**Kick-off: wearable chair**

We are starting a wearable chair for a brand that sells online to people who stand for hours: stall staff, assembly workers, people in queues. It is a pair of passive legs worn behind the wearer's own. They walk with him and become a seat when he bends his knees. Plan for 20,000 a year. It is a cheap product, and cost decides close calls.

What it has to do:

- Carry a wearer of 150 kg who sits still, shared evenly by the two legs.
- Weigh no more than 1.7 kg complete.
- Reach a seat height of at least 550 mm, with at least 100 mm of adjustment in steps of 40 mm or less, set by hand.
- Offer two sitting postures whose knee bends differ by at least 10°.
- Suit different hips: the spacing of the two sides adjusts by at least 25 mm.
- Let the wearer walk with the chair's feet off the floor.

It meets only the wearer's body, ordinary shoes (take 290 mm long as the reference) and the floor, smooth tiles included. It will see rain and sweat. No grease may reach clothing.

It travels by parcel and must come out of the box ready to strap on. Nothing may come off in the buyer's hand while he adjusts it. Some buyers will set the two sides differently and then move off. That must not break the chair, and they must be able to put it right without tools, or we pay for the return.

The maker is a plastics moulder with a small sewing room. Its moulds can use only cores that pull out in a straight line. Assembly is by hand, with small bench machines.

## Design

**What a sitting person does to each leg**

Half of 150 kg is 736 N a leg (150 × 9.81 / 2). I count on no help from the wearer's own legs. A small foot cannot hold a moment on the floor, so the load runs along the line from the middle of the seat to the foot. With the shank at full length and leaning 23.5°, that line passes 197 mm from the knee axis: 736 N × 0.197 m = 145 N m. With the knee bent 15° further the lever is 215 mm, and the moment 158 N m. Bending sizes this chair, not compression.

**Keeping the weight between the feet**

The chair could stand on the wearer's shoes. But the middle of the seat lies 185 mm behind the chair's knee, about 140 mm behind the back of the shoe, and he would fall backward. So each leg has its own foot, which touches the floor 244 mm behind the knee at full length. The weight falls about 60 mm ahead of it, and the wearer's shoes are the front feet. Each foot is a 32 mm natural-rubber cap for grip on tiles, with a steel washer between it and the leg's spigot.

**A knee that swings freely, then stops**

A lockable gas spring would give any angle, but at the lever available here it would have to hold nearly 3 kN, at a cost and weight this product can't carry. Resting the seat arm straight on the shank is cheapest, but gives one angle. I put a loose strut in the top of the shank's bore. The arm comes down on it up to 52 mm behind the knee, which makes 145 N m / 0.052 m = 2.8 kN. The strut only pushes, so in walking the knee is free. A nose on the arm meets the shank when the leg is straight.

The knee pin holds down what the strut pushes up, less the wearer's weight: about 2.1 kN. An 8 mm hardened steel pin in double shear sees 21 MPa. The nylon around it decides the size: 2100 N / (2 × 8 × 4.65 mm) = 28 MPa in the cheeks.

**Two postures from one bolt**

The strut stands on a bolt 18 mm square that crosses the shank. Pushed back 9 mm, the bolt brings pockets under the strut's two tangs, and the strut drops 14 mm. At 52 mm from the knee that is 15°, so the knee stops at 75° or about 90°. A 6 N spring lifts the unloaded strut 1 mm clear, so a finger can move the bolt. Two spring plungers run on 27° ramps that meet in a crest and throw the bolt to one end or the other, to keep it from resting half-way under a sitter.

**Five heights in a moulded tube**

A clamped telescope would have to hold about 700 N by friction. At a coefficient of 0.3 that takes 2.3 kN of grip, too much to ask of fingers. A sprung button in one of five square windows holds by shape. Its nose bears on 7.4 mm of straight edge through a 4 mm wall: 700 N / 30 mm² = 23 MPa. The windows stand 34 mm apart.

The inner leg, 31 by 29 mm, is not round, so it cannot twist. At full length 77 mm of it stay in the shank. In the lower posture a load taken to the middle of the foot passes 57 mm from its axis at the mouth: 42 N m, or 545 N at the top of the overlap and more at the mouth. A steel pin in the shank's front wall runs in a groove in the leg and keeps it from being pulled out.

The shank's long core needs 0.5° of draft, which would leave the top of the extended leg 1.1 mm loose on each side. Five low lands with 0.15° on their crests cut that to 0.4 mm, and 0.2 mm at the mouth.

**Tying the seats without locking the thighs**

Each seat is about 120 by 188 mm. A rigid bar between the two would keep the legs parallel, and thighs are not. So a sliding bar runs in a barrel with a 14 mm ball at each end, and the balls swing up to 27°. Three windows 14 mm apart set the width.

The balls are also the answer to unlike settings. A steel ball would pass the overload on to the jaws or the seat. A hollow ball of 95 Shore A polyurethane bends at its neck and pulls out, at an estimated 130 N against some 30 N in wear. The owner pushes it back in by hand.

**Walking with a chair at the heel**

A link from above each foot to a piece behind the shoe leads the leg along and lifts it. It slides 64 mm, so that a long step does not tug at the heel, and a swivel lets the toes turn out. A 32 mm strap goes round the heel. A band crosses under the sole about 115 mm ahead of the shoe's back, under the arch of the reference shoe. A 50 mm waist belt carries the chair by two hangers, about 10 N each, and a strap holds each thigh to its seat. Hook-and-loop tape adjusts the straps. There are no cables or hoses.

**Moulds and bought pieces**

At 20,000 a year moulding pays, even for the shank. An aluminium tube would need a separate fork and machined windows; one moulding has both. Load-bearing pieces are PA6-GF30. Cheek covers, keepers and heel pieces are plain PA6, and the width button is acetal. Straight cores shape everything: the front of the seat beam is cored from above and closed by a welded cover, and the inner leg and strut are lattices open to the mould halves. The knee pins and eight of the 4 mm pins are cold-headed. Webbing is only cut to length and sewn. Screws, clips, spring pins, grooved pins, plungers, washers, tape and the buckle are bought.

**Putting it together, and getting back in**

The foot goes on the inner leg, then the height spring and button go in, held by a cross pin. The leg slides into the shank and the stop pin is pressed in. The bolt follows from the front, then the strut with its spring, then the pin under that spring. The arm, knee pin, clip and cheek covers come next, then the heel link, the coupling and last the straps. For service, a cover comes off with one screw and bares the knee pin or its clip. The coupling's pivot pins drive out from the side.

**Against the targets**

The changes called for below are not yet in the model that follows; the stronger legs, the feet, the heel clevis, the stainless pins and screws and the stops on the belt and hangers hold up its release.

- **150 kg, sitting still:** to be tested. I estimate a margin of about 1.7.
- **1.7 kg:** missed. I estimate 1.95 kg, and will not thin the loaded walls to save it. Stronger legs and longer feet will add to that: will the brand accept it?
- **Seat height 550 mm:** met, about 615 mm at the seat's middle in the 75° posture.
- **100 mm in steps of 40 mm:** met. 136 mm along the shank gives 125 mm of height at 23.5° of lean and 106 mm at 38.5°; the steps are at most 34 mm.
- **Two postures 10° apart:** met, about 15°.
- **Hip adjustment 25 mm:** met, 28 mm.
- **Feet clear in walking, fit on the reference shoe, grip on tiles:** to be tested.
- **Ready to strap on:** met, it leaves the shop assembled.
- **No loose parts:** missed at the belt. With both legs set alike, no setting of height, angle or width frees a piece by hand, but the belt's plain ends can be drawn out of the buckle, and its opened hangers out of the seats. Each of these ends needs a sewn-in stop too big for the buckle or slot.
- **Unlike settings:** to be tested; it rests on the ball's release force.
- **Rain, sweat, no grease:** every bearing runs dry. The blackened spring pins and screws would rust, and must become stainless; wear and wet nylon are to be tested.
- **Cost:** not costed. Twenty-six moulded shapes is a lot of tooling for a cheap product, so moulds, bought pieces and assembly must be priced before release.

The weak spots stay open. Dropping on to the seat uses up the margin. All 150 kg on one leg is 1.47 kN, against an estimated 1.2 kN that it bears. Every loaded piece from seat arm to inner leg must be strengthened to bear that with a margin, and proved in drop tests. At the shortest setting and the same lean the weight falls only 5 mm ahead of the rear feet, and even at full length weight on the seat's rear edge falls about 30 mm behind them. At the shortest setting that is 30 + 136 × sin 23.5° = 84 mm. The lower posture, if the shank leans no further, swings that edge from 274 to 300 mm behind the knee, which makes 84 + 26 = 110 mm. Even the seat's middle then lies 211 − 190 = 21 mm behind the feet. So the feet must reach back by more than 110 mm, and the leg's bending and clearance in walking be worked out again. The heel clevis yields if the link is forced against its stop with about 35 N. Bent, it could let the leg drag and trip the wearer, so it must be strengthened and tried in walking. The instructions must cover how to sit down.

design.py (build123d, millimetres) builds the pieces and their assembly, and ends with product, the parts list, where each made piece names the folder of its shop programs. Its other words: bodies: what moves as one, the first standing still; joins: how the copies of a body hold; joints: a tree, each at 0 in the pose drawn; after: joints that move first; holds_by: the pair that keeps a setting, or hand, or load; stops: copies that meet at the end of a range; followers: pushed along until they touch; springs: their two ends; order: each copy with the way it comes from, and how far; show: about six seconds of the product at work; stands: false if it is held, hung or bolted down; flexes: a piece that bends as the hinge; slings: cloth or cord fast to two bodies; in_place: wound, tied or threaded where it sits; carries: the load of its use; yearly: how many are made in a year; spec: the ratings, loads, sizes and flows of such a product; aside: pushed off its place meanwhile; drives: what moves each axis; tools: tool points with their payload. Part 1 of 3:

FILE: design.py
"""Wearable chair: two passive legs that are strapped on behind the wearer's own."""
import functools
import math

from build123d import *


# The sizes of a leg are in its own frame: origin on the knee axis, z up the shank, x to the rear.
DRAFT, CORE_DRAFT = 1, 0.5
PLAY = 0.3  # a side, between mouldings that slide
PRESS = 0.04  # of a steel pin or sleeve in a moulded hole
WALL = 3
PILOT = (2.2, 2.4)  # floor and mouth of a cored hole for a 2.9 thread-forming screw

# Section shared by the inner leg and the stop strut: two flats between two arcs
TUBE_X = 41
LEG_X, LEG_Y, LEG_FLAT = 15.5, 14.5, 9

# Shank
TUBE_TOP, MOUTH = -57, -371
TUBE_HALF_X, TUBE_HALF_Y, TUBE_FLAT, TUBE_CORNER, TUBE_TAPER = 21.4, 20, 12.5, 9, 0.45
TUBE_SPINE = 1.1  # the rear wall, which bears the selector and the height button, is so much thicker at its crest
LAND_ANGLES, LAND_W, LAND_TOP, LAND_DRAFT = (42, 138, 180, 222, 318), 4.8, -157, 0.15  # the leg's guide lands in the bore: places, width at the mouth, end, draft of their crests
BORE_PLAY, LAND_H = 0.4, 0.2  # at the mouth
GUSSET_EDGE = [(-10, -20), (10.5, -116), (22, -237), (TUBE_X, -237)]
GUSSET_BENDS = (700, 11)
GUSSET_RIBS = [-15.5, -62, -96, -122, -163, -204, -246]
GUSSET_T, GUSSET_BACK = 2, 28
GUSSET_ROOF = [(-5.5, -17), (-3, -23), (19, -53), (19, -58), (GUSSET_BACK, -65.5)]  # the underside of the fork's floor, which runs into the tube's front wall
CHEEK_L, CHEEK_SLOPE, CHEEK_FRONT_R, CHEEK_REAR_R = 72, 53, 18, 21.5
FORK_Y, CHEEK_Y, CHEEK_FLOOR, CHEEK_RIM, CHEEK_BLEND = 19.4, 27, 22, 2.2, 4
KNEE_BENT = 75  # from the straight leg to the smaller of the two sitting angles
STRAIGHT_STOP, EYE_R, EYE_NECK = 240, 18, 11  # the face that stops the straight knee
FORK_FLOOR = [(-3, -11.6), (0, -22), (22, -52), (22, TUBE_TOP)]
WINDOWS, WINDOW_PITCH, WINDOW_LOW, WINDOW_W, WINDOW_R = 5, 34, -313, 14, 3
RIM_W, RIM_H = 20, 1.3
MARK_D, MARK_DROP = 2.4, 13
HEAD_HOLES = [(16, -64), (20.5, -71.5)]
HEAD_HOLE_D, HEAD_HOLE_FLOOR = 4.4, 53
FLOOR_CORE, CHEEK_CORE = (61, 10.5), (27.5, -60.5)  # pockets that keep the walls even
COVER_SCREW_Y, COVER_SCREW_Z, COVER_SCREW_SEAT, COVER_PILOT = 23, -64, 61, 1.75
COVER_TAB_X, COVER_TAB_L, COVER_TAB_H, COVER_TAB_Y = 50.5, 8, 7, 19.8
COVER_T, COVER_LIP, COVER_LIP_H = 1.4, 1.2, 2
TOE_W, TOE_Y, TOE_Z, COVER_SLIDE = 5.6, (23.1, 25.1), (13.4, 17.2), 1.8  # the cover's toe slides up under the cheek's rim

# Knee pin
KNEE_PIN_D, KNEE_HEAD_D, KNEE_HEAD_H, KNEE_BOSS_Y, KNEE_BOSS_R = 8, 13, 2.4, 23.6, 8.2
CLIP_GROOVE, CLIP_D, CLIP_T, CLIP_SLOT, CLIP_GAP = 7, 14, 0.9, 0.95, 5.84  # DIN 6799 size 7
KNEE_EDGE = 0.6
KNEE_GRIP = 2 * KNEE_BOSS_Y + 0.4
KNEE_PIN_L = KNEE_GRIP + CLIP_SLOT + 1.5
THRUST_R, THRUST_Y = 11, 18.35  # pads inside the cheeks, between which the arm turns
PIVOT_PLAY, LEAD_IN = 0.2, 0.6

# Stop strut and angle selector
SHOULDER_Z, SHOULDER_X = -15, 65
STRUT_HEAD = (36, 63, -36)  # front, rear, underside
STRUT_CREST, ANGLE_STEP, STRUT_DROP = 52, 15, 14
STRUT_PLAY, STRUT_LIFT = 0.2, 1  # in the bore, when down; unloaded it rises clear of the selector
STRUT_LATTICE = (-38.5, 5, 15.6, (25.8, 55.4))  # top, cells, pitch, lane
SELECTOR_Z, SELECTOR_W, SELECTOR_H, SELECTOR_R, SELECTOR_ENDS, SELECTOR_TRAVEL = -142.5, 18, 18, 1.5, (0, 67.5), 9
SELECTOR_CORES, SELECTOR_WELL, SELECTOR_CORE_W = [(3.6, 12.8, 15.4), (27.8, 36.2, 6.5), (53.4, 56.8, 10.5)], (59.8, 64.3, 13.5), 9  # front, rear and depth, from below and from above
FLANK_CORES, FLANK_CORE_W = [(29.2, -1, -139.5, 7, 5.5), (34.8, 1, -139.5, 7, 5.5), (50.4, -1, -142.5, 9.5, 2.4), (50.4, 1, -142.5, 9.5, 2.4)], 2.8  # x, side, z, height and depth
TAB_W, TAB_H, TAB_T = 22, 26, 3.6
FRAME_W, FRAME_H, FRAME_X = 25, 25, 66
SELECTOR_GUIDE_X, SELECTOR_GUIDE_W, GUIDE_BLEND, SILL_PLAY = 16, 28, 2, 0.1
HOLLOW_R, HOLLOW_H = 9, 14  # the plungers' way in, in both sides of the selector's front window
TANGS, TANG_L, TANG_W, TANG_POCKET_R, TROUGH = (30, STRUT_CREST), 8, 9.2, 2, 3
SKIRT_Z, SKIRT_Y, RAMP_ANGLE, RAMP_DEPTH = -142.8, (SELECTOR_W / 2 + 0.25, 13.8), 27, 2.5
SKIRT_RELIEF = 0.2  # the skirts' flats lie so far behind the ramps' crests, so that their draft doesn't wedge the dropped strut on the selector
PLUNGER_D, PLUNGER_L, COLLAR_D, COLLAR_L, DETENT_D, DETENT_L, DETENT_STROKE = 4, 10.7, 4.6, 0.9, 2.8, 6.5, 2.7  # spring plunger GN 614.4-4
DETENTS, DETENT_Z, DETENT_FACE = ((29.2, 1), (34.8, -1)), -141, SELECTOR_W / 2 - 0.1  # x and side of the two plungers
DETENT_Y = SKIRT_Y[0] + SELECTOR_TRAVEL / 2 * math.tan(math.radians(RAMP_ANGLE)) - DETENT_D / 2 / math.cos(math.radians(RAMP_ANGLE))
STRUT_PIN_Z, STRUT_PIN_SEAT, CHANNEL_TOP, CHANNEL_W, CHANNEL_X, PIN_SPARE = -108, 16, -68, 8, 31.3, 0.5

# Inner leg, height button and foot
LEG_TOP, LEG_END, FOOT_END = -294, -526, -547
LATTICE_TOP, LATTICE_CELLS, LATTICE_PITCH, LATTICE_RIB, LATTICE_WEB = -325, 12, 16.5, 1.2, 1.4
# Lanes between middle rib and flank, to bear the rated load at full length
FRONT_LANE, REAR_LANE, FOOT_LANE = (2.2, 11.2), (1.6, 11.4), (0.9, 12.5)
LATTICE_ROOF, LANE_MARGIN = 21.5, 0.25
BUTTON_FLOOR, BUTTON_BASE, BUTTON_EAR, BUTTON_TOP, BUTTON_TRAVEL = 28.5, 36, 56.1, 63.2, 7
BUTTON_FACE_R, BUTTON_EDGE = 22, 0.6
BUTTON_H, BUTTON_BORE, BUTTON_SEAT, BUTTON_PLAY, BUTTON_RAKE = 17, 7.6, 56, 0.2, 2
BUTTON_PIN_D, BUTTON_PIN_L, BUTTON_PIN_X, BUTTON_REACH = 3, 28, 44, 2  # the pin that keeps the button in, which may follow the widening bore so far
LUG_X, LUG_Z, LUG_R, FORK_IN, FORK_OUT, FORK_ROOT = 10, -517, 9, 3.8, 8.3, 10.4
LUG_STEP = (19, 2)  # x and height of the step under the lug
LEG_TRAVEL, PULL_SPARE = MOUTH - LUG_Z - LUG_R, 0.3  # in, to 1 past the highest window; out, past the lowest
STOP_PIN_SEAT, STOP_PIN_Y, STOP_PIN_Z = 17.5, sum(FRONT_LANE) / 2, -326.8  # the pull-out stop in the shank's front wall
LUG_CORE, LUG_CORE_ZS = (32.5, 22), (-511, -518.6)
FOOT_D, FOOT_EDGE = 32, 6
SPIGOT_D, SPIGOT_L, BARB_D, BARBS, FOOT_BORE, FOOT_WASHER = 19.6, 13, 21, 3, 19.2, (20, 10.5, 2)
PIN_D, PIN_HOLE, PIN_L, PIN_HEAD_D, PIN_HEAD_H = 4, 3.96, 15, 7, 1.2
PIN_POINT, PIN_EDGE = 0.4, 0.5
PIN_FLOOR = FORK_OUT - PIN_L - 0.3  # of its blind hole

# Heel link, in its own frame: origin on the lower pivot, x along the link
LINK_L, LINK_DROP, LINK_TRAVEL, LINK_T, LINK_EYE_R = 153, 5, 64, 7, 8
BAR_L, BAR_W = 141, 18.6
BAR_POCKETS = ((5.5, 2.1, 4.8), (139, 0.8, 7.7))  # x and lane at both ends; the ribs are thickest at the eye
SLEEVE_ENDS, SLEEVE_W, SLEEVE_Y = (15, 146), 22, 7.3
KEEPER_SCREWS, KEEPER_W, KEEPER_Y, KEEPER_TONGUE, RECESS_Y = (95, 131), 12, 8.6, 7, 6
KEEPER_SEAT, KEEPER_BOSS_D = 6.6, 6

# Heel piece, in its own frame: origin on the swivel, z up
CLEVIS_L, CLEVIS_H, SWIVEL_R, SWIVEL_PIN_L = 22, 10, 6.8, 35
HEEL_H, HEEL_W, HEEL_FRONT, HEEL_SLOT_X, HEEL_BLEND = 39, 28, -13.5, -9.7, 7
HEEL_LIP, HEEL_SEAM = 1.2, (0.8, 0.4)  # a seam sets a lip off at each end: its width and depth
HEEL_CORE_X, HEEL_CORE_L, HEEL_CORE_W, HEEL_CORE_DEPTH = -5.2, 13, 2.8, 12

# Seat arm
ARM_Y, ARM_RIB, ARM_WALL, ARM_EDGE = 18, 2, 2.6, 1.8
ARM_RISE = 18  # degrees of the top edge
HUB_R, NOSE_X = 8.3, -16.6
ARM_UNDER = [(55, -30), (71, -2), (195, 33), (268, 5), (293, 24)]
ARM_BENDS = (22, 135, 35)
ARM_CELLS = [(-16, 24, 52, 86, 118), (120.2, 148, 176)]
LID_X, LID_Y, LID_T, LID_PLAY = (-14.6, 177), 16.8, 1.4, 0.15  # the cover over the cells
LID_END = LID_X[1] + LID_PLAY - 0.5  # leaves room in the rebate for the gate's scar
GROOVE_RAMP, GROOVE_DEEP = [(150, 18), (178, 27)], 178
GROOVE_RIBS, GROOVE_RIB_H = (212, 246), 12  # tie the flanks under the pan
POCKET_YS, POCKET_W, POCKET_BACK, POCKET_Z = (5.3, 12.6), 5.5, 55, (-11.5, 0)  # the middle rib is wider, so that the slides pass the tongue
PAN_X, PAN_Z, PAN_R, PAN_DISH, PAN_T, PAN_RIM = -77, 79.5, 1200, 500, 3, 7
PAN_WING = [(ARM_Y - 1.2, 6.4), (20, 4.8), (24, 4), (35, 2.9), (46, 2.1)]  # y and thickness: the wings thicken and blend into the flanks
PAN_PLAN = [(118, 19), (159, 60), (306, 60)]
PAN_CORNERS = (14, 50, 57)
PAN_EDGE, BEAD_W, BEAD_DROP = 2, 0.9, 2.8  # the rim's lower half stands out as a bead
LIP_X, LIP_Y, LIP_FOOT = 123.5, 22.5, 47  # the gusset under the seat's front lip
SLOT_W, SLOT_INSET = 5.4, 9  # strap slots
TONGUE_X, TONGUE_Z, TONGUE_R, TONGUE_T = 282, 4.5, 11, 4.4
TONGUE_NOSE = (15, 243)  # radius and angle of the nose that ends the block's swing

# Rear coupling; the blocks are drawn in the left seat's frame
BALL_AT, BALL_D, NECK_D, BALL_BORE, JAW_GAP, BALL_SWING = (284, 21, -6.8), 14, 8, 7, 10.5, 27
PLUG_END, PLUG_FLAT, BALL_PIN_Y, BALL_PIN_D, BALL_PIN_L = 23.5, 3.2, 18, 2.5, 12  # the ball end's plug and its cross pin
BLOCK_X, BLOCK_Y, BLOCK_Z, BLOCK_EDGE, JAW_TIP = (267, 293), 6.9, (-15.6, 13), 1.6, 28.5
BLOCK_FRONT = -2
BLOCK_PIN_L = 14  # its end lies open in the outer face, so that it can be pressed in and driven out
CAP_T, CAP_SCREWS = 3.4, [(272, 23), (289.4, 12)]
WIDTHS, WIDTH_PITCH, BALL_SPAN = 3, 14, 100
BARREL_D, BARREL_RIB_D, BARREL_RIB_W, BARREL_MOUTH, BARREL_CONE, BARREL_FLOOR, NECK_L = 20, 24, 6.4, 84, 26, 25, 13
SLIDE_W, SLIDE_R, SLIDE_END_PLAY, CATCH_AT, CATCH_W, CATCH_L, STEM_W = 13, 3.5, 0.6, 46, 7.6, 6, 3
CATCH_BASE, CATCH_SEAT, CATCH_STEP, CATCH_TIP = 0.5, -6.3, -8.4, -12.8  # from the barrel's axis, inside
CATCH_BODY_L, STEM_PLAY, STEM_LEAD = 8.4, 0.5, 0.7
CATCH_FREE, CATCH_TRAVEL = 2, 4.3  # a finger frees the slide; pushed right in with a pin, the stem passes under the last rib and the bar comes out
HOOD_T, HOOD_WRAP, HOOD_TURN = 2, 240, 28
KEY_W, KEY_L = 2, 12  # under the hood

# Webbing
WEB_T, STRAP_W, HANGER_W, BELT_W, BELT_T = 1.2, 32, 25, 50, 1.5  # the stitches are left off
BELT_RIBS, THIGH_RIBS, BELT_GROOVE = 8, 10, (0.5, 0.15)  # woven in; width and depth of the grooves between them
TAPE_T, TAPE_INSET = 0.8, 1  # hook-and-loop tape, pressed shut
# From the tail's end: hook, bare webbing, loop. A thigh strap closes at 590 to 870 round, a hanger at 45 more or less than as worn
THIGH_TAPES, BAND_TAPES, HANGER_TAPES = (200, 1, 475), (80, 36, 90), (40, 1, 188)
HANGER_TOP_TAPE = 95  # carries the hanger's loop tape on up to the belt
LOOP_L, LOOP_W, LOOP_BAR = 44, 20, 4.8
# Eyes: inner radius, slope of the sides, tail
SEAT_EYE, HANGER_EYE, LOOP_EYE, BUCKLE_EYE = (4.8, 25, 16), (6.4 + TAPE_T, 6, 41), (LOOP_BAR / 2, 15), (LOOP_BAR / 2, 15)
THIGH_TAIL, BAND_TAIL, BELT_TAIL = (76, 40), (32, 55), (57,)  # degrees of each bend that an adjusting tail is laid back over
THIGH_STRAP = [(23, 28, 70, -28), (3, 8, 75, -28), (8, 58, 55, -36), (15, 0, 0, 0)]
THIGH_TONGUE = [(18, 72, 30, 44), (12, 39, 80, 44), (11, 12, 85, 32), (14, 10, 90, 9), (17, 59, 80, -23), (12, 76, 55, 9), (43.5, 0, 0, 0)]
THIGH_PITCH = (-10, 15)
HEEL_STRAP = [(15, 55, 18, -19), (9, 24, 25, 2), (10, 16, 150, 25), (68, 0, 0, 0)]
INSTEP_BAND = [(50, 90, 10, 0), (76, 90, 10, 0), (50, 90, 40, 0), (8, 32, 25, 0), (23, 0, 0, 0)]
BAND_AT, BAND_LEAN = (-152, -3.7), 18
HANGER, HANGER_LEAN, HANGER_SEAM, HANGER_LAP = [(59, -25, 30, -38), (48, 0, 0, 0)], 1, 75, 27
BELT = [(22, 15, 105, 0), (29, 31, 90, 15), (9, 42, 125, 0), (4, 38, 110, 4), (9, 57, 90, -13), (17, 0, 0, 0)]
BELT_AT, BELT_TILT = (302, 0, 801), 22


def polar(r, angle):
    return r * math.cos(math.radians(angle)), r * math.sin(math.radians(angle))


def across(y=0, way=1):
    """The plane at y on which side views are drawn; its normal points to -way * y."""
    return Plane((0, y, 0), x_dir=(1, 0, 0), z_dir=(0, -way, 0))


def outline(points, radii=()):
    """A face through points; radii round the corners from the second point on."""
    with BuildSketch(mode=Mode.PRIVATE) as s:
        with BuildLine():
            Polyline(*points, close=True)
        make_face()
        for point, r in zip(points[1:], radii):
            if r:
                fillet(s.vertices().sort_by_distance((*point, 0))[0], r)
    face = s.face()
    return face if face.normal_at().Z > 0 else -face


def tube_section(half_x, half_y, flat, corner=0, spine=0):
    """Two flats between two arcs, on the shank's axis; spine raises the rear arc's crest and draws its ends in."""
    with BuildSketch(mode=Mode.PRIVATE) as s:
        with BuildLine():
            rear = ThreePointArc((TUBE_X + flat - spine, -half_y), (TUBE_X + half_x + spine, 0), (TUBE_X + flat - spine, half_y))
            front = ThreePointArc((TUBE_X - flat, half_y), (TUBE_X - half_x, 0), (TUBE_X - flat, -half_y))
            Line(rear @ 1, front @ 0)
            Line(front @ 1, rear @ 0)
        make_face()
        if corner:
            fillet(s.vertices(), corner)
    return s.face()


def leg_section(grow=0):
    face = tube_section(LEG_X, LEG_Y, LEG_FLAT, 1)
    return Face(face.outer_wire().offset_2d(grow)) if grow else face


def cheek_outline(inset=0):
    """Two circles and their tangents, from the knee down and back."""
    r0, r1 = CHEEK_FRONT_R - inset, CHEEK_REAR_R - inset
    tangent = math.degrees(math.acos((r0 - r1) / CHEEK_L))
    rear = Vector(polar(CHEEK_L, -CHEEK_SLOPE))
    with BuildSketch(mode=Mode.PRIVATE) as s:
        with BuildLine():
            a = ThreePointArc(*[polar(r0, t - CHEEK_SLOPE) for t in (tangent, 180, -tangent)])
            b = ThreePointArc(*[rear + polar(r1, t - CHEEK_SLOPE) for t in (-tangent, 0, tangent)])
            Line(a @ 1, b @ 0)
            Line(b @ 1, a @ 0)
        make_face()
    return s.face()


def lane_edges(z, lane, last_lane):
    """Below the mouth a lane goes over into last_lane."""
    share = max(MOUTH - z, 0) / (MOUTH - LEG_END)
    return [u + (v - u) * share for u, v in zip(lane, last_lane)]


def lattice(first, cells, pitch, lane, last_lane=None):
    """The openings between crossed ribs, in (across, along): a diamond and two triangles a pitch."""
    half, last = pitch / 2, first - cells * pitch
    edges = lambda z: lane_edges(z, lane, last_lane or lane)
    mid = lambda z: sum(edges(z)) / 2
    slope = math.atan2(pitch, lane[1] - lane[0])
    side, end = LATTICE_RIB / 2 / math.sin(slope), LATTICE_RIB / 2 / math.cos(slope)
    across_at = lambda z: ((edges(z)[0] + side, z), (edges(z)[1] - side, z))
    faces = [outline([*across_at(z), (mid(z), z + way * (half - end))]) for z, way in ((first, -1), (last, 1))]
    for k in range(cells):
        z = first - k * pitch
        high, low = z - end, z - pitch + end
        faces += [outline([(edges(high)[n], high), (mid(z - half) - way * side, z - half), (edges(low)[n], low)]) for n, way in ((0, 1), (1, -1))]
        if k:
            a, b = across_at(z)
            faces.append(outline([a, (mid(z), z - half + end), b, (mid(z), z + half - end)]))
    return faces


def tapping_screw(d, length):
    """Pan-head thread-forming screw with a cross recess."""
    head_d, head_h = 1.9 * d, 0.83 * d
    with BuildPart() as p:
        with BuildSketch(Plane.XZ):
            add(outline([(0, -length), (0.1 * d, -length), (d / 2, 0.8 * d - length), (d / 2, 0), (head_d / 2, 0), (head_d / 2, 0.58 * head_h), (0.63 * d, head_h), (0, head_h)]))
        revolve(axis=Axis.Z)
        for turn in (0, 90):
            with BuildSketch(Plane.XY.offset(head_h)):
                Rectangle(d, 0.24 * d, rotation=turn)
            extrude(amount=-0.5 * head_h, mode=Mode.SUBTRACT)
    return p.part


UP = (Align.CENTER, Align.CENTER, Align.MIN)
DOWN = (Align.CENTER, Align.CENTER, Align.MAX)
WINDOW_ZS = [WINDOW_LOW + k * WINDOW_PITCH for k in range(WINDOWS)]
SELECTOR_TOP = SELECTOR_Z + SELECTOR_H / 2
NOSE_W = WINDOW_W - 2 * PLAY


def bore_play(z, draft=CORE_DRAFT):
    """How far the shank's bore stands off the leg's section."""
    return BORE_PLAY + (z - MOUTH) * math.tan(math.radians(draft))


@functools.cache
def shank_bore():
    """The bore widens upward for its core. As far as the leg reaches, five low lands with drafted sides and crests rise out of it;
    they bear on the leg's solid flanks and middle rib."""
    sag = LEG_X - LEG_FLAT
    r = (sag ** 2 + LEG_Y ** 2) / (2 * sag)
    with BuildPart(mode=Mode.PRIVATE) as p:
        for z in (MOUTH - 2, 0):
            with BuildSketch(Plane.XY.offset(z)):
                add(leg_section(bore_play(z)))
        loft(ruled=True)
        for angle in LAND_ANGLES:
            centre = TUBE_X + math.copysign(r - LEG_X, -polar(1, angle)[0])
            for z in (MOUTH - 3, LAND_TOP):
                with BuildSketch(Plane.XY.offset(z)):
                    with Locations(Pos(centre, 0) * Rot(0, 0, angle) * Pos(r + bore_play(z, LAND_DRAFT) - LAND_H, 0)):
                        Rectangle(4, LAND_W - 2 * (bore_play(z) - BORE_PLAY), align=(Align.MIN, Align.CENTER))
            loft(ruled=True, mode=Mode.SUBTRACT)
    return p.part


@functools.cache
def shank_fork():
    """The room between the cheeks, in which the arm swings."""
    floor = [polar(24, STRAIGHT_STOP), polar(EYE_NECK + 0.6, STRAIGHT_STOP), *FORK_FLOOR]
    between = lambda y: outline([(way * (y + z * math.tan(math.radians(CORE_DRAFT))), z) for way, z in ((1, -60), (1, 80), (-1, 80), (-1, -60))])
    with BuildPart(mode=Mode.PRIVATE) as pads:
        with BuildSketch(Plane.XZ):
            Circle(THRUST_R)
            add(outline([(-THRUST_R, 0), (-THRUST_R - 0.5, -45), (THRUST_R + 0.5, -45), (THRUST_R, 0)]))
        extrude(amount=CHEEK_Y, both=True)
        with BuildSketch(Plane.YZ):
            add(between(THRUST_Y))
        extrude(amount=80, both=True, mode=Mode.SUBTRACT)
    with BuildPart(mode=Mode.PRIVATE) as p:
        with BuildSketch(Plane.XZ):
            add(outline([(-24, floor[0][1]), *floor, (70, TUBE_TOP), (70, 80), (-24, 80)]))
        extrude(amount=CHEEK_Y, both=True)
        with BuildSketch(Plane.YZ):
            add(between(FORK_Y))
        extrude(amount=80, both=True, mode=Mode.INTERSECT)
        add(pads.part, mode=Mode.SUBTRACT)
        with Locations(*[(FLOOR_CORE[0], way * FLOOR_CORE[1], TUBE_TOP) for way in (1, -1)]):
            Cone(1.5, 1.8, 9, align=DOWN)
    return p.part


@functools.cache
def shank_holes():
    """Six holes in the back of the head: four core it out, two take the covers' screws."""
    with BuildPart(mode=Mode.PRIVATE) as p:
        with BuildSketch(Plane.YZ.offset(FRAME_X + 10)):
            with Locations(*[(way * y, z) for y, z in HEAD_HOLES for way in (1, -1)]):
                Circle(HEAD_HOLE_D / 2)
        extrude(amount=HEAD_HOLE_FLOOR - FRAME_X - 10, taper=CORE_DRAFT)
        with Locations(Plane.YZ.offset(COVER_SCREW_SEAT)):
            with Locations(*[(way * COVER_SCREW_Y, COVER_SCREW_Z) for way in (1, -1)]):
                Cylinder(2.35, FRAME_X + 10 - COVER_SCREW_SEAT, align=UP)
                Cylinder(1.25, COVER_SCREW_SEAT - HEAD_HOLE_FLOOR, align=DOWN)
    return p.part


@functools.cache
def toe_slots():
    """Through the top of each cheek's rim."""
    with BuildPart(mode=Mode.PRIVATE) as p:
        with BuildSketch(Plane.XY.offset(TOE_Z[0])):
            with Locations(*[(0, way * sum(TOE_Y) / 2) for way in (1, -1)]):
                Rectangle(TOE_W + 2 * PLAY, TOE_Y[1] - TOE_Y[0] + 0.3)
        extrude(amount=CHEEK_FRONT_R, taper=-DRAFT)
    return p.part


def flank(z):
    """Half the gusset's width, which follows the tube's taper."""
    return TUBE_HALF_Y + (z - TUBE_TOP) * math.tan(math.radians(TUBE_TAPER))


def tube_back(z):
    """x of the tube's rear crest."""
    return TUBE_X + TUBE_HALF_X + TUBE_SPINE + (z - TUBE_TOP) * math.tan(math.radians(TUBE_TAPER))


def window_rim():
    """A low round bead that follows the tube, so that a fingertip sinks into the window; origin on the tube's crest."""
    sag = TUBE_HALF_X - TUBE_FLAT + 2 * TUBE_SPINE
    r = (sag ** 2 + TUBE_HALF_Y ** 2) / (2 * sag) - 1
    with BuildPart(mode=Mode.PRIVATE) as p:
        with BuildSketch(Plane.YZ.offset(RIM_H + 0.2)):
            RectangleRounded(RIM_W, RIM_W, WINDOW_R + (RIM_W - WINDOW_W) / 2)
            RectangleRounded(WINDOW_W + 0.5, WINDOW_W + 0.5, WINDOW_R + 0.25, mode=Mode.SUBTRACT)
        extrude(amount=-RIM_H - 4)
        with Locations((RIM_H - r, 0, 0)):
            Cylinder(r, 2 * RIM_W, rotation=(0, 0, 180), mode=Mode.INTERSECT)
        fillet(p.faces().sort_by(SortBy.AREA).filter_by(GeomType.CYLINDER)[-1].edges(), RIM_H - 0.1)
    return p.part


def bore_for(d, length):
    """A pivot's hole along y, with a lead-in at both ends."""
    with BuildPart(mode=Mode.PRIVATE) as p:
        with BuildSketch():
            half = [(d / 2, length / 2 - LEAD_IN), (d / 2 + LEAD_IN + 1, length / 2 + 1), (0, length / 2 + 1)]
            add(outline([*half, *[(r, -y) for r, y in half[::-1]]]))
        revolve(axis=Axis.Y)
    return p.part


@functools.cache
def make_shank():
    with BuildPart(mode=Mode.PRIVATE) as tube:
        with BuildSketch(Plane.XY.offset(TUBE_TOP)):
            add(tube_section(TUBE_HALF_X, TUBE_HALF_Y, TUBE_FLAT, TUBE_CORNER, TUBE_SPINE))
        extrude(amount=MOUTH - TUBE_TOP, taper=TUBE_TAPER)
    with BuildPart(mode=Mode.PRIVATE) as cells:  # the gusset is two flanges and a ladder of ribs, open to the front
        for high, low in zip(GUSSET_RIBS, GUSSET_RIBS[1:]):
            with BuildSketch(Plane.YZ.offset(-20)):
                add(outline([(way * (flank(z) - GUSSET_T), z) for way, z in ((1, low + 1), (1, high - 1), (-1, high - 1), (-1, low + 1))]))
            extrude(amount=GUSSET_BACK + 20, taper=CORE_DRAFT)
        with BuildSketch(Plane.XZ):
            add(outline([(-20, GUSSET_ROOF[0][1]), *GUSSET_ROOF, (GUSSET_BACK, MOUTH), (-20, MOUTH)]))
        extrude(amount=CHEEK_Y, both=True, mode=Mode.INTERSECT)
        add(tube.part, mode=Mode.SUBTRACT)
    with BuildPart(mode=Mode.PRIVATE) as cheeks:
        with BuildSketch(Plane.XZ):
            add(cheek_outline(-CHEEK_Y * math.tan(math.radians(DRAFT))))
        extrude(amount=CHEEK_Y, both=True, taper=DRAFT)
    with BuildPart(mode=Mode.PRIVATE) as gusset:  # the tube's flanks run on forward, and blend into the cheeks
        with BuildSketch(Plane.YZ.offset(TUBE_X)):
            add(outline([(way * flank(z), z) for way, z in ((1, MOUTH), (1, 40), (-1, 40), (-1, MOUTH))]))
        extrude(amount=-80)
        add(tube.part)
        add(cheeks.part)
        fillet([e for e in gusset.edges(Select.NEW) if e.center().X < TUBE_X or e.center().Z < TUBE_TOP - 1], CHEEK_BLEND)
        with BuildSketch(Plane.XZ):
            add(outline([*GUSSET_EDGE, (80, GUSSET_EDGE[-1][1]), (80, TUBE_TOP), (0, 0)], GUSSET_BENDS))
        extrude(amount=CHEEK_Y, both=True, mode=Mode.INTERSECT)
    with BuildPart(mode=Mode.PRIVATE) as pocket:  # under the cover on -y
        with BuildSketch(across(-CHEEK_Y)):
            add(cheek_outline(CHEEK_RIM))
        extrude(amount=CHEEK_FLOOR - CHEEK_Y, taper=DRAFT)
        with Locations(across(-CHEEK_FLOOR)):
            Cylinder(KNEE_BOSS_R, KNEE_BOSS_Y - CHEEK_FLOOR, align=UP, mode=Mode.SUBTRACT)
        with Locations((COVER_TAB_X + COVER_TAB_L, -CHEEK_Y, COVER_SCREW_Z)):
            Box(COVER_TAB_L + 4, 2 * (CHEEK_Y - CHEEK_FLOOR), COVER_TAB_H, mode=Mode.SUBTRACT)
        with BuildSketch(across(-CHEEK_Y)):
            with Locations((COVER_TAB_X - 0.2, COVER_SCREW_Z - COVER_SLIDE / 2)):
                Rectangle(COVER_TAB_L + 0.5, COVER_TAB_H + COVER_SLIDE + 2 * PLAY)
        extrude(amount=COVER_TAB_Y - PLAY - CHEEK_Y, taper=DRAFT)
        with Locations(across(-CHEEK_FLOOR)):
            with Locations(CHEEK_CORE):
                Cone(2.2, 2.5, 2.8, align=DOWN)
    with BuildPart() as p:
        add(tube.part)
        add(gusset.part)
        add(cheeks.part)
        add(shank_fork(), mode=Mode.SUBTRACT)
        add(cells.part, mode=Mode.SUBTRACT)
        # rims of the windows, frame and guide of the selector, bosses of the strut's pin and of the leg's stop pin
        with Locations(*[(tube_back(z), 0, z) for z in WINDOW_ZS]):
            add(window_rim())
            with Locations((-1, 0, -MARK_DROP)):
                Cone(MARK_D / 2 + 0.4, MARK_D / 2 - 0.5, 3.6, rotation=(0, 90, 0))
        with BuildPart() as frame:
            with BuildSketch(Plane.YZ.offset(FRAME_X)):
                with Locations((0, SELECTOR_Z)):
                    RectangleRounded(FRAME_W - 1, FRAME_H - 1, 4)
            extrude(amount=-10, taper=-8)
            fillet(frame.faces().sort_by(Axis.X)[-1].edges(), 1.5)
        with BuildSketch(Plane.YZ.offset(SELECTOR_GUIDE_X)):
            with Locations((0, SELECTOR_Z)):
                RectangleRounded(SELECTOR_GUIDE_W, FRAME_H - 1, 3.5)
        extrude(amount=12, taper=-DRAFT)
        fillet([e for e in p.edges(Select.NEW) if tube.part.shell().distance_to(e @ 0.5) < 0.01], GUIDE_BLEND)
        with Locations(Plane.YZ.offset(STRUT_PIN_SEAT)):
            with Locations((0, STRUT_PIN_Z)):
                Cone(4.5, 5, 5, align=UP)
        with Locations(Plane.YZ.offset(STOP_PIN_SEAT)):
            with Locations((STOP_PIN_Y, STOP_PIN_Z)):
                Cone(4.5, 5.4, 9, align=UP)
                Cylinder(PIN_HOLE / 2, PIN_L, align=UP, mode=Mode.SUBTRACT)
                Cone(PIN_HOLE / 2 + PIN_POINT, PIN_HOLE / 2, PIN_POINT, align=UP, mode=Mode.SUBTRACT)
        add(shank_bore(), mode=Mode.SUBTRACT)
        with BuildSketch(Plane.YZ.offset(TUBE_X + LEG_X - 3)):
            with Locations(*[(0, z) for z in WINDOW_ZS]):
                RectangleRounded(WINDOW_W, WINDOW_W, WINDOW_R)
        extrude(amount=12, taper=-CORE_DRAFT, mode=Mode.SUBTRACT)
        for x in (TUBE_X - FRAME_X - 1, 0, FRAME_X + 1 - TUBE_X):  # the selector's windows widen outward at sides and roof; their sills are level, so that they bear all over
            with BuildSketch(Plane.YZ.offset(TUBE_X + x)):
                grow = 2 * abs(x) * math.tan(math.radians(CORE_DRAFT))
                with Locations((0, SELECTOR_TOP - SELECTOR_H - SILL_PLAY)):
                    RectangleRounded(SELECTOR_W + PLAY + grow, SELECTOR_H + 2 * SILL_PLAY + grow, SELECTOR_R, align=(Align.CENTER, Align.MIN))
        loft(ruled=True, mode=Mode.SUBTRACT)
        with Locations(Plane.YZ.offset(STRUT_PIN_SEAT)):
            with Locations((0, STRUT_PIN_Z)):
                Cylinder(PIN_HOLE / 2, 10, align=UP, mode=Mode.SUBTRACT)
        with BuildSketch(Plane.YZ.offset(GUSSET_BACK + 0.5)):  # two hollows let the plungers' noses in; they are wide and shallow, since the sitter's weight stretches this wall
            with Locations(*[(way * (DETENT_FACE + DETENT_STROKE + PLAY - HOLLOW_R), DETENT_Z) for way in (1, -1)]):
                Circle(HOLLOW_R)
            with Locations((0, DETENT_Z)):
                Rectangle(SELECTOR_GUIDE_W, HOLLOW_H, mode=Mode.INTERSECT)
        extrude(amount=-15, taper=-CORE_DRAFT, mode=Mode.SUBTRACT)
        add([pocket.part, pocket.part.mirror(Plane.XZ)], mode=Mode.SUBTRACT)
        add([shank_holes(), toe_slots(), bore_for(KNEE_PIN_D + PIVOT_PLAY, 2 * KNEE_BOSS_Y)], mode=Mode.SUBTRACT)
    return p.part


@functools.cache
def make_cheek_cover_left():
    """Hides the knee pin. It is laid on and pushed up, so that its toe passes under the cheek's rim; a screw through the back of the head holds its tab."""
    with BuildPart() as p:
        with BuildSketch(across(-CHEEK_Y)):
            add(cheek_outline())
        extrude(amount=COVER_T, taper=3)
        fillet(p.faces().sort_by(Axis.Y)[0].edges(), 1.2)
        with BuildSketch(across(-CHEEK_Y)):
            for inset, mode in ((CHEEK_RIM + 0.2, Mode.ADD), (CHEEK_RIM + 0.2 + COVER_LIP, Mode.SUBTRACT)):
                add(cheek_outline(inset) & Pos(0, COVER_SLIDE) * cheek_outline(inset), mode=mode)
            with Locations((COVER_TAB_X + 10, COVER_SCREW_Z)):
                Rectangle(24, 26, mode=Mode.SUBTRACT)
            with Locations((0, CHEEK_FRONT_R)):
                Rectangle(TOE_W + 4, 12, mode=Mode.SUBTRACT)
        extrude(amount=-COVER_LIP_H)
        with BuildSketch(Plane.YZ):
            (y0, y1), (z0, z1) = TOE_Y, TOE_Z
            add(outline([(-CHEEK_Y, z0 - 0.3), (-y0, z0), (-y0, z1), (0.4 - y1, z1), (-y1, z1 - 0.5), (-y1, z1 - COVER_SLIDE), (-CHEEK_Y, z1 - COVER_SLIDE)]))
        extrude(amount=TOE_W / 2, both=True)
        with BuildSketch(across(-CHEEK_Y)):
            with Locations((COVER_TAB_X, COVER_SCREW_Z)):
                Rectangle(COVER_TAB_L, COVER_TAB_H)
        extrude(amount=COVER_TAB_Y - CHEEK_Y, taper=DRAFT)
        with Locations((COVER_TAB_X, -COVER_SCREW_Y, COVER_SCREW_Z)):
            Cylinder(COVER_PILOT / 2, COVER_TAB_L + 1, rotation=(0, 90, 0), mode=Mode.SUBTRACT)
    return p.part


def make_cheek_cover_right():
    with BuildPart() as p:
        add(make_cheek_cover_left())
        mirror(about=Plane.XZ, mode=Mode.REPLACE)
    return p.part


STRUT_FLOOR = SELECTOR_TOP + STRUT_DROP


def strut_grow(z):
    return bore_play(z - STRUT_DROP) - STRUT_PLAY


@functools.cache
def make_stop_strut():
    """The arm's shoulder bears on its head. At 75 degrees its two tangs stand on the selector, at 90 they drop into it."""
    front, rear, under = STRUT_HEAD
    with BuildPart(mode=Mode.PRIVATE) as stem:  # its front and back follow the bore's taper
        for z in (SKIRT_Z, under + 1):
            with BuildSketch(Plane.XY.offset(z)):
                add(leg_section(strut_grow(z)))
                with Locations((TUBE_X, 0)):
                    Rectangle(60, 2 * LEG_Y, mode=Mode.INTERSECT)
        loft(ruled=True)
    with BuildPart() as p:
        with BuildSketch(Plane.XZ):
            slope = (rear - STRUT_CREST) * math.tan(math.radians(ANGLE_STEP))
            add(outline([(STRUT_CREST, SHOULDER_Z), (rear, SHOULDER_Z - slope), (rear - 1, under), (TUBE_X - LEG_X + 0.1, under - 1), (front, SHOULDER_Z)], (3, 5, 0, 2)))
        extrude(amount=LEG_Y + 0.1, both=True, taper=CORE_DRAFT)
        with BuildSketch(Plane.YZ):  # bevels lead the head between the arm's skirts
            for way in (1, -1):
                add(outline([(way * (LEG_Y - 1.2), SHOULDER_Z), (way * (LEG_Y + 0.8), SHOULDER_Z), (way * (LEG_Y + 0.8), SHOULDER_Z - 5)]))
        extrude(amount=rear + 1, mode=Mode.SUBTRACT)
        add(stem.part)
        for way in (1, -1):
            with BuildSketch(Plane.XZ.offset(way * (LEG_Y + 0.2))):
                add(lattice(*STRUT_LATTICE))
                for x0, x1, x2 in ((front + 2, front - 6, 42), (44.4, 44.4, 50), (52.4, 52.4, rear - 3)):
                    add(outline([(x1, under + 2), (x2, under + 2), (x2, SHOULDER_Z - 5), (x0, SHOULDER_Z - 5)]))
            extrude(amount=-way * (LEG_Y + 0.2 - LATTICE_WEB / 2), taper=CORE_DRAFT, mode=Mode.SUBTRACT)
        # The lifting spring is laid in its channel, where it stands preloaded on two ledges. The pin goes in under it, through the slot between them.
        ledge = STRUT_PIN_Z + PIN_D / 2 - STRUT_LIFT
        low = ledge - PIN_D - PIN_SPARE
        with BuildPart(mode=Mode.PRIVATE) as boss:
            add(stem.part)
            with BuildSketch(Plane.XZ):
                with Locations((CHANNEL_X - 4.4, (CHANNEL_TOP + low) / 2)):
                    Rectangle(12, CHANNEL_TOP - low + 4)
            extrude(amount=CHANNEL_W / 2 + 1.6, both=True, taper=DRAFT, mode=Mode.INTERSECT)
        add(boss.part)
        with BuildSketch(Plane.YZ.offset(CHANNEL_X)):
            half = [(CHANNEL_W / 2, CHANNEL_TOP), (CHANNEL_W / 2, ledge), (PIN_D / 2 + 0.4, ledge), (PIN_D / 2 + 0.4, low)]
            add(outline([*half, *[(-y, z) for y, z in half[::-1]]]))
        extrude(amount=-10, taper=-CORE_DRAFT, mode=Mode.SUBTRACT)
        # Two skirts straddle the selector. Each has two ramps that meet in a crest, so that the plungers throw the selector to one end or the other.
        with BuildSketch(Plane.XY.offset(SKIRT_Z)) as gap:
            with Locations((TUBE_X, 0)):
                Rectangle(40, 2 * SKIRT_Y[0])
            run = RAMP_DEPTH / math.tan(math.radians(RAMP_ANGLE))
            for x, side in DETENTS:
                crest, face, floor = x + SELECTOR_TRAVEL / 2, side * SKIRT_Y[0], side * (SKIRT_Y[0] + RAMP_DEPTH)
                flat = face + side * SKIRT_RELIEF
                add(outline([(crest, face), (crest + run, floor), (crest + run + 2, floor), (crest + run + 3, flat), (TUBE_X + 20, flat), (TUBE_X + 20, 0),
                             (TUBE_X - 20, 0), (TUBE_X - 20, floor), (crest - run, floor)]))
            fillet([v for v in gap.vertices() if abs(v.X - TUBE_X) < LEG_X and abs(v.Y) < SKIRT_Y[0] + 1], 0.4)
        extrude(amount=STRUT_FLOOR - SKIRT_Z, taper=CORE_DRAFT, mode=Mode.SUBTRACT)
        with Locations(*[(TUBE_X, way * (SKIRT_Y[1] + 5), STRUT_FLOOR) for way in (1, -1)]):
            Box(40, 10, 40, align=DOWN, mode=Mode.SUBTRACT)
        for x, length in zip(TANGS, (STRUT_DROP, STRUT_DROP + TROUGH)):
            with BuildPart() as tang:
                with BuildSketch(Plane.XY.offset(STRUT_FLOOR)):
                    with Locations((x, 0)):
                        RectangleRounded(TANG_L, TANG_W, 1)
                extrude(amount=-length, taper=CORE_DRAFT)
                chamfer(tang.edges().group_by(Axis.Z)[0], 0.3)
            with Locations((x, 0, STRUT_FLOOR - length)):
                Cone(1.6, 1.3, length + 0.8, align=UP, mode=Mode.SUBTRACT)
    return p.part


@functools.cache
def make_angle_selector():
    """A bolt through the shank: its front end is the tab, its rear end the square button. Its two plungers point opposite ways, so that they don't press it against its guide.
    At 75 degrees it lies on the shank's two sills with its full width: the cores stand clear of those places, and the front tang's pocket has a floor."""
    front, rear = SELECTOR_ENDS
    bottom, slot_w = SELECTOR_TOP - SELECTOR_H, TANG_W + 0.9
    with BuildPart() as p:
        with BuildSketch(Plane.YZ.offset(front + 1)):
            half, lean = SELECTOR_W / 2, SELECTOR_H * math.tan(math.radians(CORE_DRAFT))
            add(outline([(0, SELECTOR_TOP), (half, SELECTOR_TOP), (half - lean, bottom), (lean - half, bottom), (-half, SELECTOR_TOP)], [SELECTOR_R] * 4))
        extrude(amount=rear - front)
        split(bisect_by=Plane((rear, 0, SELECTOR_TOP - SELECTOR_R), z_dir=Vector(-1, 0, 0).rotate(Axis.Y, CORE_DRAFT)))
        fillet(p.faces().sort_by(Axis.X)[-1].edges(), 0.8)
        with BuildSketch(Plane.XY.offset(SELECTOR_Z + TAB_H / 2)):
            with Locations((front - 0.3 + TAB_T / 2, 0)):
                RectangleRounded(TAB_T, TAB_W, 1.5)
        extrude(amount=-TAB_H, taper=CORE_DRAFT)
        with BuildSketch(Plane.XY.offset(SELECTOR_TOP)):  # the rear tang runs in a trough, whose ends are the stops
            with Locations((TANGS[1] - SELECTOR_TRAVEL / 2, 0)):
                RectangleRounded(TANG_L + SELECTOR_TRAVEL, slot_w, 1)
        extrude(amount=-TROUGH, mode=Mode.SUBTRACT)
        for x, sunk, depth, draft in ((TANGS[0], 0, STRUT_DROP + PLAY, CORE_DRAFT), (TANGS[1], TROUGH, SELECTOR_H, -CORE_DRAFT)):
            with BuildSketch(Plane.XY.offset(SELECTOR_TOP - sunk)):
                with Locations((x - SELECTOR_TRAVEL, 0)):
                    RectangleRounded(TANG_L + 4 * PLAY, slot_w, TANG_POCKET_R)
            extrude(amount=-depth, taper=draft, mode=Mode.SUBTRACT)
        for (x0, x1, depth), z, way in [*[(core, bottom, 1) for core in SELECTOR_CORES], (SELECTOR_WELL, SELECTOR_TOP, -1)]:
            with BuildSketch(Plane.XY.offset(z)):
                with Locations(((x0 + x1) / 2, 0)):
                    RectangleRounded(x1 - x0, SELECTOR_CORE_W, 1.4)
            extrude(amount=way * depth, taper=DRAFT, mode=Mode.SUBTRACT)
        for x, side, z, height, depth in FLANK_CORES:
            with BuildSketch(across(side * SELECTOR_W / 2, side)):
                with Locations((x, side * z)):
                    SlotOverall(height, FLANK_CORE_W, rotation=90)
            extrude(amount=depth, taper=DRAFT, mode=Mode.SUBTRACT)
        for x, side in DETENTS:
            for d, depth in ((COLLAR_D + PLAY, COLLAR_L), (PLUNGER_D - PRESS, PLUNGER_L + PLAY)):
                with BuildSketch(across(side * SELECTOR_W / 2, side)):
                    with Locations((x, side * DETENT_Z)):
                        Circle(d / 2)
                extrude(amount=SELECTOR_W / 2 - DETENT_FACE + depth, mode=Mode.SUBTRACT)
    return p.part

@functools.cache
def make_inner_leg():
    depth = LEG_X + 0.2 - LATTICE_WEB / 2
    with BuildPart() as p:
        with BuildSketch(Plane.XY.offset(LEG_END)):
            add(leg_section())
        extrude(amount=LEG_TOP - LEG_END)
        chamfer(p.faces().sort_by(Axis.Z)[-1].edges(), 0.9)
        with BuildSketch(Plane.XZ):
            fall = 20 * math.tan(math.radians(CORE_DRAFT))
            add(outline([(TUBE_X + way * x, z) for way in (1, -1) for x, z in ((0, LEG_END), (20, LEG_END + fall), (20, LEG_TOP - fall), (0, LEG_TOP))[::way][:3]]))
        extrude(amount=LEG_Y + 1, both=True, mode=Mode.INTERSECT)
        with BuildSketch(Plane(origin=(TUBE_X, 0, LEG_END), x_dir=(0, 1, 0), z_dir=(1, 0, 0))):  # a barbed spigot for the foot
            pitch = (SPIGOT_L - 2.5) / BARBS
            teeth = [(r, -2.5 - k * pitch - down) for k in range(BARBS) for r, down in ((SPIGOT_D / 2, 0), (BARB_D / 2, 0.2), (BARB_D / 2, 1))]
            add(outline([(0, 1), (SPIGOT_D / 2, 1), *teeth, (SPIGOT_D / 2 - 0.8, -SPIGOT_L), (0, -SPIGOT_L)]))
        revolve(axis=Axis((TUBE_X, 0, 0), (0, 0, 1)))
        for way, (inner, outer) in ((1, REAR_LANE), (-1, FRONT_LANE)):  # the last pitch of the front gives way to the lug
            cells, face = LATTICE_CELLS - (way < 0), Plane.YZ.offset(TUBE_X + way * (LEG_X + 0.2))
            with BuildPart(mode=Mode.SUBTRACT):  # the crossed ribs lie sunk under a roof, so that only flanks and middle rib bear in the shank
                with BuildSketch(face):
                    zs = (LATTICE_TOP + LANE_MARGIN, MOUTH, LATTICE_TOP - cells * LATTICE_PITCH - LANE_MARGIN)
                    add(outline([(lane_edges(z, (inner, outer), FOOT_LANE)[n] + side * LANE_MARGIN, z) for n, side in ((0, -1), (1, 1)) for z in zs[::side]]))
                    mirror(about=Plane.YZ)
                extrude(amount=-way * LEG_X / 2)
                with BuildSketch(Plane.XY):
                    eaves = TUBE_X + way * (LEG_X - LEG_Y * math.tan(math.radians(LATTICE_ROOF)))
                    add(outline([(TUBE_X, -LEG_Y), (eaves, -LEG_Y), (TUBE_X + way * LEG_X, 0), (eaves, LEG_Y), (TUBE_X, LEG_Y)]))
                extrude(amount=LEG_END, mode=Mode.SUBTRACT)
            with BuildSketch(face):
                add(lattice(LATTICE_TOP, cells, LATTICE_PITCH, (inner, outer), FOOT_LANE))
                with Locations((outer - 1.2, WINDOW_LOW - 1)):
                    Rectangle(2.4, BUTTON_H)
                with Locations(((inner + outer) / 2, LEG_TOP - 5)):
                    Rectangle(outer - inner, 5)
                with Locations((4.2, LEG_END - SPIGOT_L / 2 + 1.5)):
                    Rectangle(6, SPIGOT_L - 3)
                mirror(about=Plane.YZ)
                if way < 0:
                    with Locations((0, LUG_Z + 1)):
                        Rectangle(2 * FORK_IN - 0.6, 2 * LUG_R - 4)
            extrude(amount=-way * depth, taper=CORE_DRAFT, mode=Mode.SUBTRACT)
        with BuildSketch(Plane.YZ.offset(TUBE_X + LEG_X)):
            with Locations((0, WINDOW_LOW)):
                RectangleRounded(NOSE_W + 2 * BUTTON_PLAY + 0.1, BUTTON_H + 2 * BUTTON_PLAY, 1.5)
        extrude(amount=BUTTON_FLOOR - TUBE_X - LEG_X, taper=CORE_DRAFT, mode=Mode.SUBTRACT)
        with BuildSketch(Plane.YZ.offset(STOP_PIN_SEAT + PIN_L + 1)):  # the stop pin runs in a groove through the crossed ribs, and meets the head just past the lowest window
            with Locations((STOP_PIN_Y, STOP_PIN_Z + PIN_D / 2 + PULL_SPARE)):
                Rectangle(PIN_D + 2, PIN_D + LEG_TRAVEL + 3, align=(Align.CENTER, Align.MAX))
        extrude(amount=-10, taper=-CORE_DRAFT, mode=Mode.SUBTRACT)
        with BuildPart(mode=Mode.PRIVATE) as fork:
            root = TUBE_X - LEG_X + 4
            with BuildSketch(Plane.XY.offset(LUG_Z)):
                add(outline([(0, FORK_IN + 0.15), (root, FORK_IN - 0.1), (root, FORK_ROOT), (LUG_X + 5, FORK_OUT), (0, FORK_OUT - 0.15)]))
                mirror(about=Plane.XZ)
            extrude(amount=LUG_R + 1, both=True)
            with BuildSketch(Plane.XZ):
                add(outline([(x, LUG_Z + 0.1 + way * (LUG_R - 0.1 - (root - x) * math.tan(math.radians(CORE_DRAFT)))) for x, way in ((0, -1), (root, -1), (root, 1), (0, 1))]))
            extrude(amount=FORK_ROOT + 1, both=True, mode=Mode.INTERSECT)
            with BuildSketch(Plane.XZ):
                with Locations((LUG_X + 15, LUG_Z)):
                    SlotCenterToCenter(30, 2 * LUG_R + 0.2)
                step_x, step_z = LUG_STEP[0], LUG_Z - LUG_R + LUG_STEP[1]
                add(outline([(0, step_z + 0.3), (step_x, step_z), (step_x, LEG_END - 1), (0, LEG_END - 1)], (0.8,)), mode=Mode.SUBTRACT)
            extrude(amount=FORK_ROOT + 1, both=True, mode=Mode.INTERSECT)
        add(fork.part)
        with BuildSketch(Plane.YZ.offset(TUBE_X + LEG_X + 0.2)):  # the last cell is cored on through the web, and two pins reach into each cheek of the fork
            _, last, *_, outermost, _ = lattice(LATTICE_TOP, LATTICE_CELLS, LATTICE_PITCH, REAR_LANE, FOOT_LANE)
            add([last, outermost])
            with Locations((0, LUG_Z)):
                Rectangle(2 * (FORK_IN + 1.2), 2 * LATTICE_PITCH, mode=Mode.SUBTRACT)
            mirror(about=Plane.YZ)
        extrude(amount=LUG_CORE[0] - TUBE_X - LEG_X - 0.2, taper=CORE_DRAFT, mode=Mode.SUBTRACT)
        with Locations(Plane.YZ.offset(TUBE_X + 1)):
            with Locations(*[(way * (FORK_IN + FORK_ROOT) / 2 - way * 0.3, z) for way in (1, -1) for z in LUG_CORE_ZS]):
                Cone(1.2, 1.5, TUBE_X + 1 - LUG_CORE[1], align=DOWN, mode=Mode.SUBTRACT)
        with Locations((BUTTON_PIN_X, 0, WINDOW_LOW + BUTTON_H / 2)):
            add(bore_for(BUTTON_PIN_D - PRESS, 2 * LEG_Y), mode=Mode.SUBTRACT)
        with Locations(across(PIN_FLOOR)):
            with Locations((LUG_X, LUG_Z)):
                Cylinder(PIN_HOLE / 2, 20, align=DOWN, mode=Mode.SUBTRACT)
    return p.part


@functools.cache
def make_height_button():
    """Its square nose stands through the whole wall and carries the load on its top. That is raked up by as much as play and load tip the button, so that it lies flat on the window's roof.
    Its taller body stays behind the shank's wall, and a cross pin in its notch keeps it in the leg until that is in the shank."""
    with BuildPart() as p:
        for x, grow in ((BUTTON_EAR, 0), (BUTTON_TOP + 1, BUTTON_TOP + 1 - BUTTON_EAR)):
            with BuildSketch(Plane.YZ.offset(x)):
                draft, rake = (grow * math.tan(math.radians(angle)) for angle in (CORE_DRAFT, BUTTON_RAKE))
                with Locations((0, NOSE_W / 2 + rake)):
                    RectangleRounded(NOSE_W - 2 * draft, NOSE_W + rake - draft, WINDOW_R, align=(Align.CENTER, Align.MAX))
        loft(ruled=True)
        with Locations((BUTTON_TOP - BUTTON_FACE_R, 0, 0)):
            Sphere(BUTTON_FACE_R, rotation=(0, 0, 180), mode=Mode.INTERSECT)
        fillet(p.faces().sort_by(Axis.X)[-1].edges(), BUTTON_EDGE)
        with BuildSketch(Plane.YZ.offset(BUTTON_EAR)):  # the body tapers as its pocket does
            RectangleRounded(NOSE_W + 0.1, BUTTON_H, 1.5)
        extrude(amount=BUTTON_BASE - BUTTON_EAR, taper=CORE_DRAFT)
        chamfer(p.faces().sort_by(Axis.X)[0].edges(), PLAY)
        with Locations((BUTTON_PIN_X - BUTTON_PIN_D / 2 - BUTTON_REACH, 0, (BUTTON_H - BUTTON_PIN_D) / 2 - PLAY)):
            Box(BUTTON_REACH + BUTTON_PIN_D + BUTTON_TRAVEL + 0.2, NOSE_W + 1, BUTTON_PIN_D, align=(Align.MIN, Align.CENTER, Align.MIN), mode=Mode.SUBTRACT)
        with Locations(Plane.YZ.offset(BUTTON_BASE)):
            Cone(BUTTON_BORE / 2 + 0.2, BUTTON_BORE / 2 - 0.1, BUTTON_SEAT - BUTTON_BASE, align=UP, mode=Mode.SUBTRACT)
            Cone(2.9, 2.4, BUTTON_TOP - BUTTON_BASE - WALL - 0.5, align=UP, mode=Mode.SUBTRACT)
    return p.part


def make_foot():
    """Stretched over the spigot's barbs; the washer in its floor keeps the spigot from punching through."""
    height, bore = LEG_END - FOOT_END, FOOT_BORE / 2
    floor = -SPIGOT_L - FOOT_WASHER[2]
    with BuildPart() as p:
        with BuildSketch(Plane.XZ):
            add(outline([(0, -height), (FOOT_D / 2, -height), (FOOT_D / 2 - 0.6, 0), (bore + 0.8, 0), (bore, -0.8), (bore, floor), (0, floor)], (FOOT_EDGE, 1)))
        revolve(axis=Axis.Z)
    return p.part


@functools.cache
def make_link_bar():
    """Pinned to the inner leg; the sleeve slides on it."""
    with BuildPart() as p:
        with BuildSketch(Plane.XZ):
            add(outline([(0, -LINK_EYE_R), (12, -BAR_W / 2), (BAR_L, -BAR_W / 2), (BAR_L, BAR_W / 2), (12, BAR_W / 2), (0, LINK_EYE_R)], (0, 2, 2)))
            Circle(LINK_EYE_R)
        extrude(amount=LINK_T / 2, both=True)
        for way in (1, -1):
            with BuildSketch(Plane.XZ.offset(way * LINK_T / 2)):
                Circle(LINK_EYE_R - 1.6)
                Circle(PIN_D / 2 + 2.4, mode=Mode.SUBTRACT)
                (x0, a0, b0), (x1, a1, b1) = BAR_POCKETS
                with Locations((x0 - 2, 0)):
                    Rectangle(2 * LINK_EYE_R, 2 * LINK_EYE_R, align=(Align.MIN, Align.CENTER), mode=Mode.SUBTRACT)
                for side in (1, -1):
                    add(outline([(x0, side * a0), (x1, side * a1), (x1, side * b1), (x0, side * b0)]))
                with Locations(*[(x, 0) for x in KEEPER_SCREWS]):
                    Circle(KEEPER_BOSS_D / 2 + 1.4, mode=Mode.SUBTRACT)
            extrude(amount=-way * (LINK_T / 2 - 0.9), mode=Mode.SUBTRACT)
        with BuildSketch(Plane.XZ):
            Circle((PIN_D + PIVOT_PLAY) / 2)
            with Locations(*[(x, 0) for x in KEEPER_SCREWS]):
                Circle((KEEPER_BOSS_D + PLAY) / 2)
        extrude(amount=LINK_T, both=True, mode=Mode.SUBTRACT)
    return p.part


def keeper_slot(width, travel=0, play=0):
    """An oblong round the two screws, longer by travel toward the leg."""
    first, second = KEEPER_SCREWS
    return Pos((first + second - travel) / 2, 0) * SlotCenterToCenter(second - first + travel, width + play, mode=Mode.PRIVATE)


@functools.cache
def sleeve_gap():
    with BuildPart(mode=Mode.PRIVATE) as p:
        with BuildSketch(Plane.XY.offset(BAR_W / 2 + PLAY)):
            with Locations((BAR_L / 2 + 1, 0)):
                Rectangle(BAR_L + 2, LINK_T + 0.4)
        extrude(amount=-2 * SLEEVE_W, taper=-CORE_DRAFT)
    return p.part


@functools.cache
def make_link_sleeve():
    """A channel with slotted sides; its head is pinned to the heel."""
    start, end = SLEEVE_ENDS
    with BuildPart() as p:
        with BuildSketch(Plane.XZ):
            with Locations(((start + end) / 2, 0)):
                RectangleRounded(end - start, SLEEVE_W, 2)
        extrude(amount=SLEEVE_Y, both=True, taper=DRAFT)
        chamfer([e for k in (0, -1) for e in p.faces().sort_by(Axis.Y)[k].edges()], 0.8)
        with BuildSketch(Plane.XZ):
            add(outline([(end - 1, 10), (LINK_L + 5, 12), (LINK_L + 10, -7), (end - 1, -9.5)], (5, 2.5)))
        extrude(amount=LINK_T / 2, both=True)
        add(sleeve_gap(), mode=Mode.SUBTRACT)
        for way in (1, -1):
            with BuildSketch(Plane.XZ.offset(way * LINK_T / 2)):
                add(outline([(end, -7.4), (LINK_L + 7, -5.4), (LINK_L + 6, -0.5), (LINK_L - 2, 8.6), (end, 8.2)]))
                with Locations((LINK_L, LINK_DROP)):
                    Circle(PIN_D / 2 + 2.6, mode=Mode.SUBTRACT)
            extrude(amount=-way * (LINK_T / 2 - 0.9), mode=Mode.SUBTRACT)
            with BuildSketch(Plane.XZ.offset(way * RECESS_Y)):
                add(keeper_slot(KEEPER_W, LINK_TRAVEL, 2 * PLAY))
            extrude(amount=way * WALL, mode=Mode.SUBTRACT)
        with BuildSketch(Plane.XZ):
            add(keeper_slot(KEEPER_TONGUE, LINK_TRAVEL, 0.3))
            with Locations((LINK_L, LINK_DROP)):
                Circle((PIN_D + PIVOT_PLAY) / 2)
        extrude(amount=SLEEVE_Y, both=True, mode=Mode.SUBTRACT)
    return p.part


def keeper(way):
    """A plate in the sleeve's recess, with a tongue that runs in the slot."""
    with BuildPart(mode=Mode.PRIVATE) as p:
        with BuildSketch(Plane.XZ.offset(way * (RECESS_Y + 0.2))):
            add(keeper_slot(KEEPER_W))
        extrude(amount=way * (KEEPER_Y - RECESS_Y - 0.2))
        fillet(p.faces().sort_by(Axis.Y)[-(way < 0)].edges(), 0.7)
        with BuildSketch(Plane.XZ.offset(way * LINK_T / 2)):
            add(keeper_slot(KEEPER_TONGUE))
            with Locations((sum(KEEPER_SCREWS) / 2, 0)):
                SlotOverall(KEEPER_SCREWS[1] - KEEPER_SCREWS[0] - KEEPER_TONGUE, KEEPER_TONGUE - 3, mode=Mode.SUBTRACT)
        extrude(amount=way * (RECESS_Y + 0.2 - LINK_T / 2))
    return p.part


def make_keeper():
    with BuildPart() as p:
        add(keeper(1))
        with Locations(across(-KEEPER_Y)):
            with Locations(*[(x, 0) for x in KEEPER_SCREWS]):
                CounterBoreHole(1.6, 2.9, KEEPER_Y - KEEPER_SEAT)
    return p.part


def make_keeper_back():
    """Its two bosses pass through the bar and take the screws."""
    with BuildPart() as p:
        add(keeper(-1))
        with Locations(across(-LINK_T / 2 + 0.1)):
            with Locations(*[(x, 0) for x in KEEPER_SCREWS]):
                Cone(KEEPER_BOSS_D / 2, KEEPER_BOSS_D / 2 - 0.1, LINK_T - 0.1, align=DOWN)
                Cone(PILOT[0] / 2, PILOT[1] / 2, 10.2, align=DOWN, mode=Mode.SUBTRACT)
    return p.part


@functools.cache
def make_heel_clevis():
    """Swivels in the heel piece, and holds the link's head."""
    with BuildPart() as p:
        with BuildSketch(Plane.XY):
            add(outline([(0, -SWIVEL_R), (6, -FORK_OUT), (CLEVIS_L + 6, -FORK_OUT), (CLEVIS_L + 6, FORK_OUT), (6, FORK_OUT), (0, SWIVEL_R)]))
            Circle(SWIVEL_R)
        extrude(amount=CLEVIS_H / 2, both=True, taper=CORE_DRAFT)
        with BuildSketch(Plane.XZ):
            with Locations((0, 0)):
                SlotCenterToCenter(2 * CLEVIS_L, CLEVIS_H + 0.02)
        extrude(amount=10, both=True, mode=Mode.INTERSECT)
        with BuildSketch(Plane.XY.offset(CLEVIS_H)):
            with Locations((CLEVIS_L, 0)):
                Rectangle(2 * (CLEVIS_L - SWIVEL_R + 0.4), 2 * FORK_IN + 0.2)
        extrude(amount=-2 * CLEVIS_H, taper=CORE_DRAFT, mode=Mode.SUBTRACT)
        Cylinder((PIN_D + PIVOT_PLAY) / 2, CLEVIS_H, mode=Mode.SUBTRACT)
        with Locations((3.4, 4.3), (3.4, -4.3)):
            Cone(1.2, 1.4, CLEVIS_H, mode=Mode.SUBTRACT)
        with Locations(across(PIN_FLOOR)):
            with Locations((CLEVIS_L, 0)):
                Cylinder(PIN_HOLE / 2, 20, align=DOWN, mode=Mode.SUBTRACT)
    return p.part
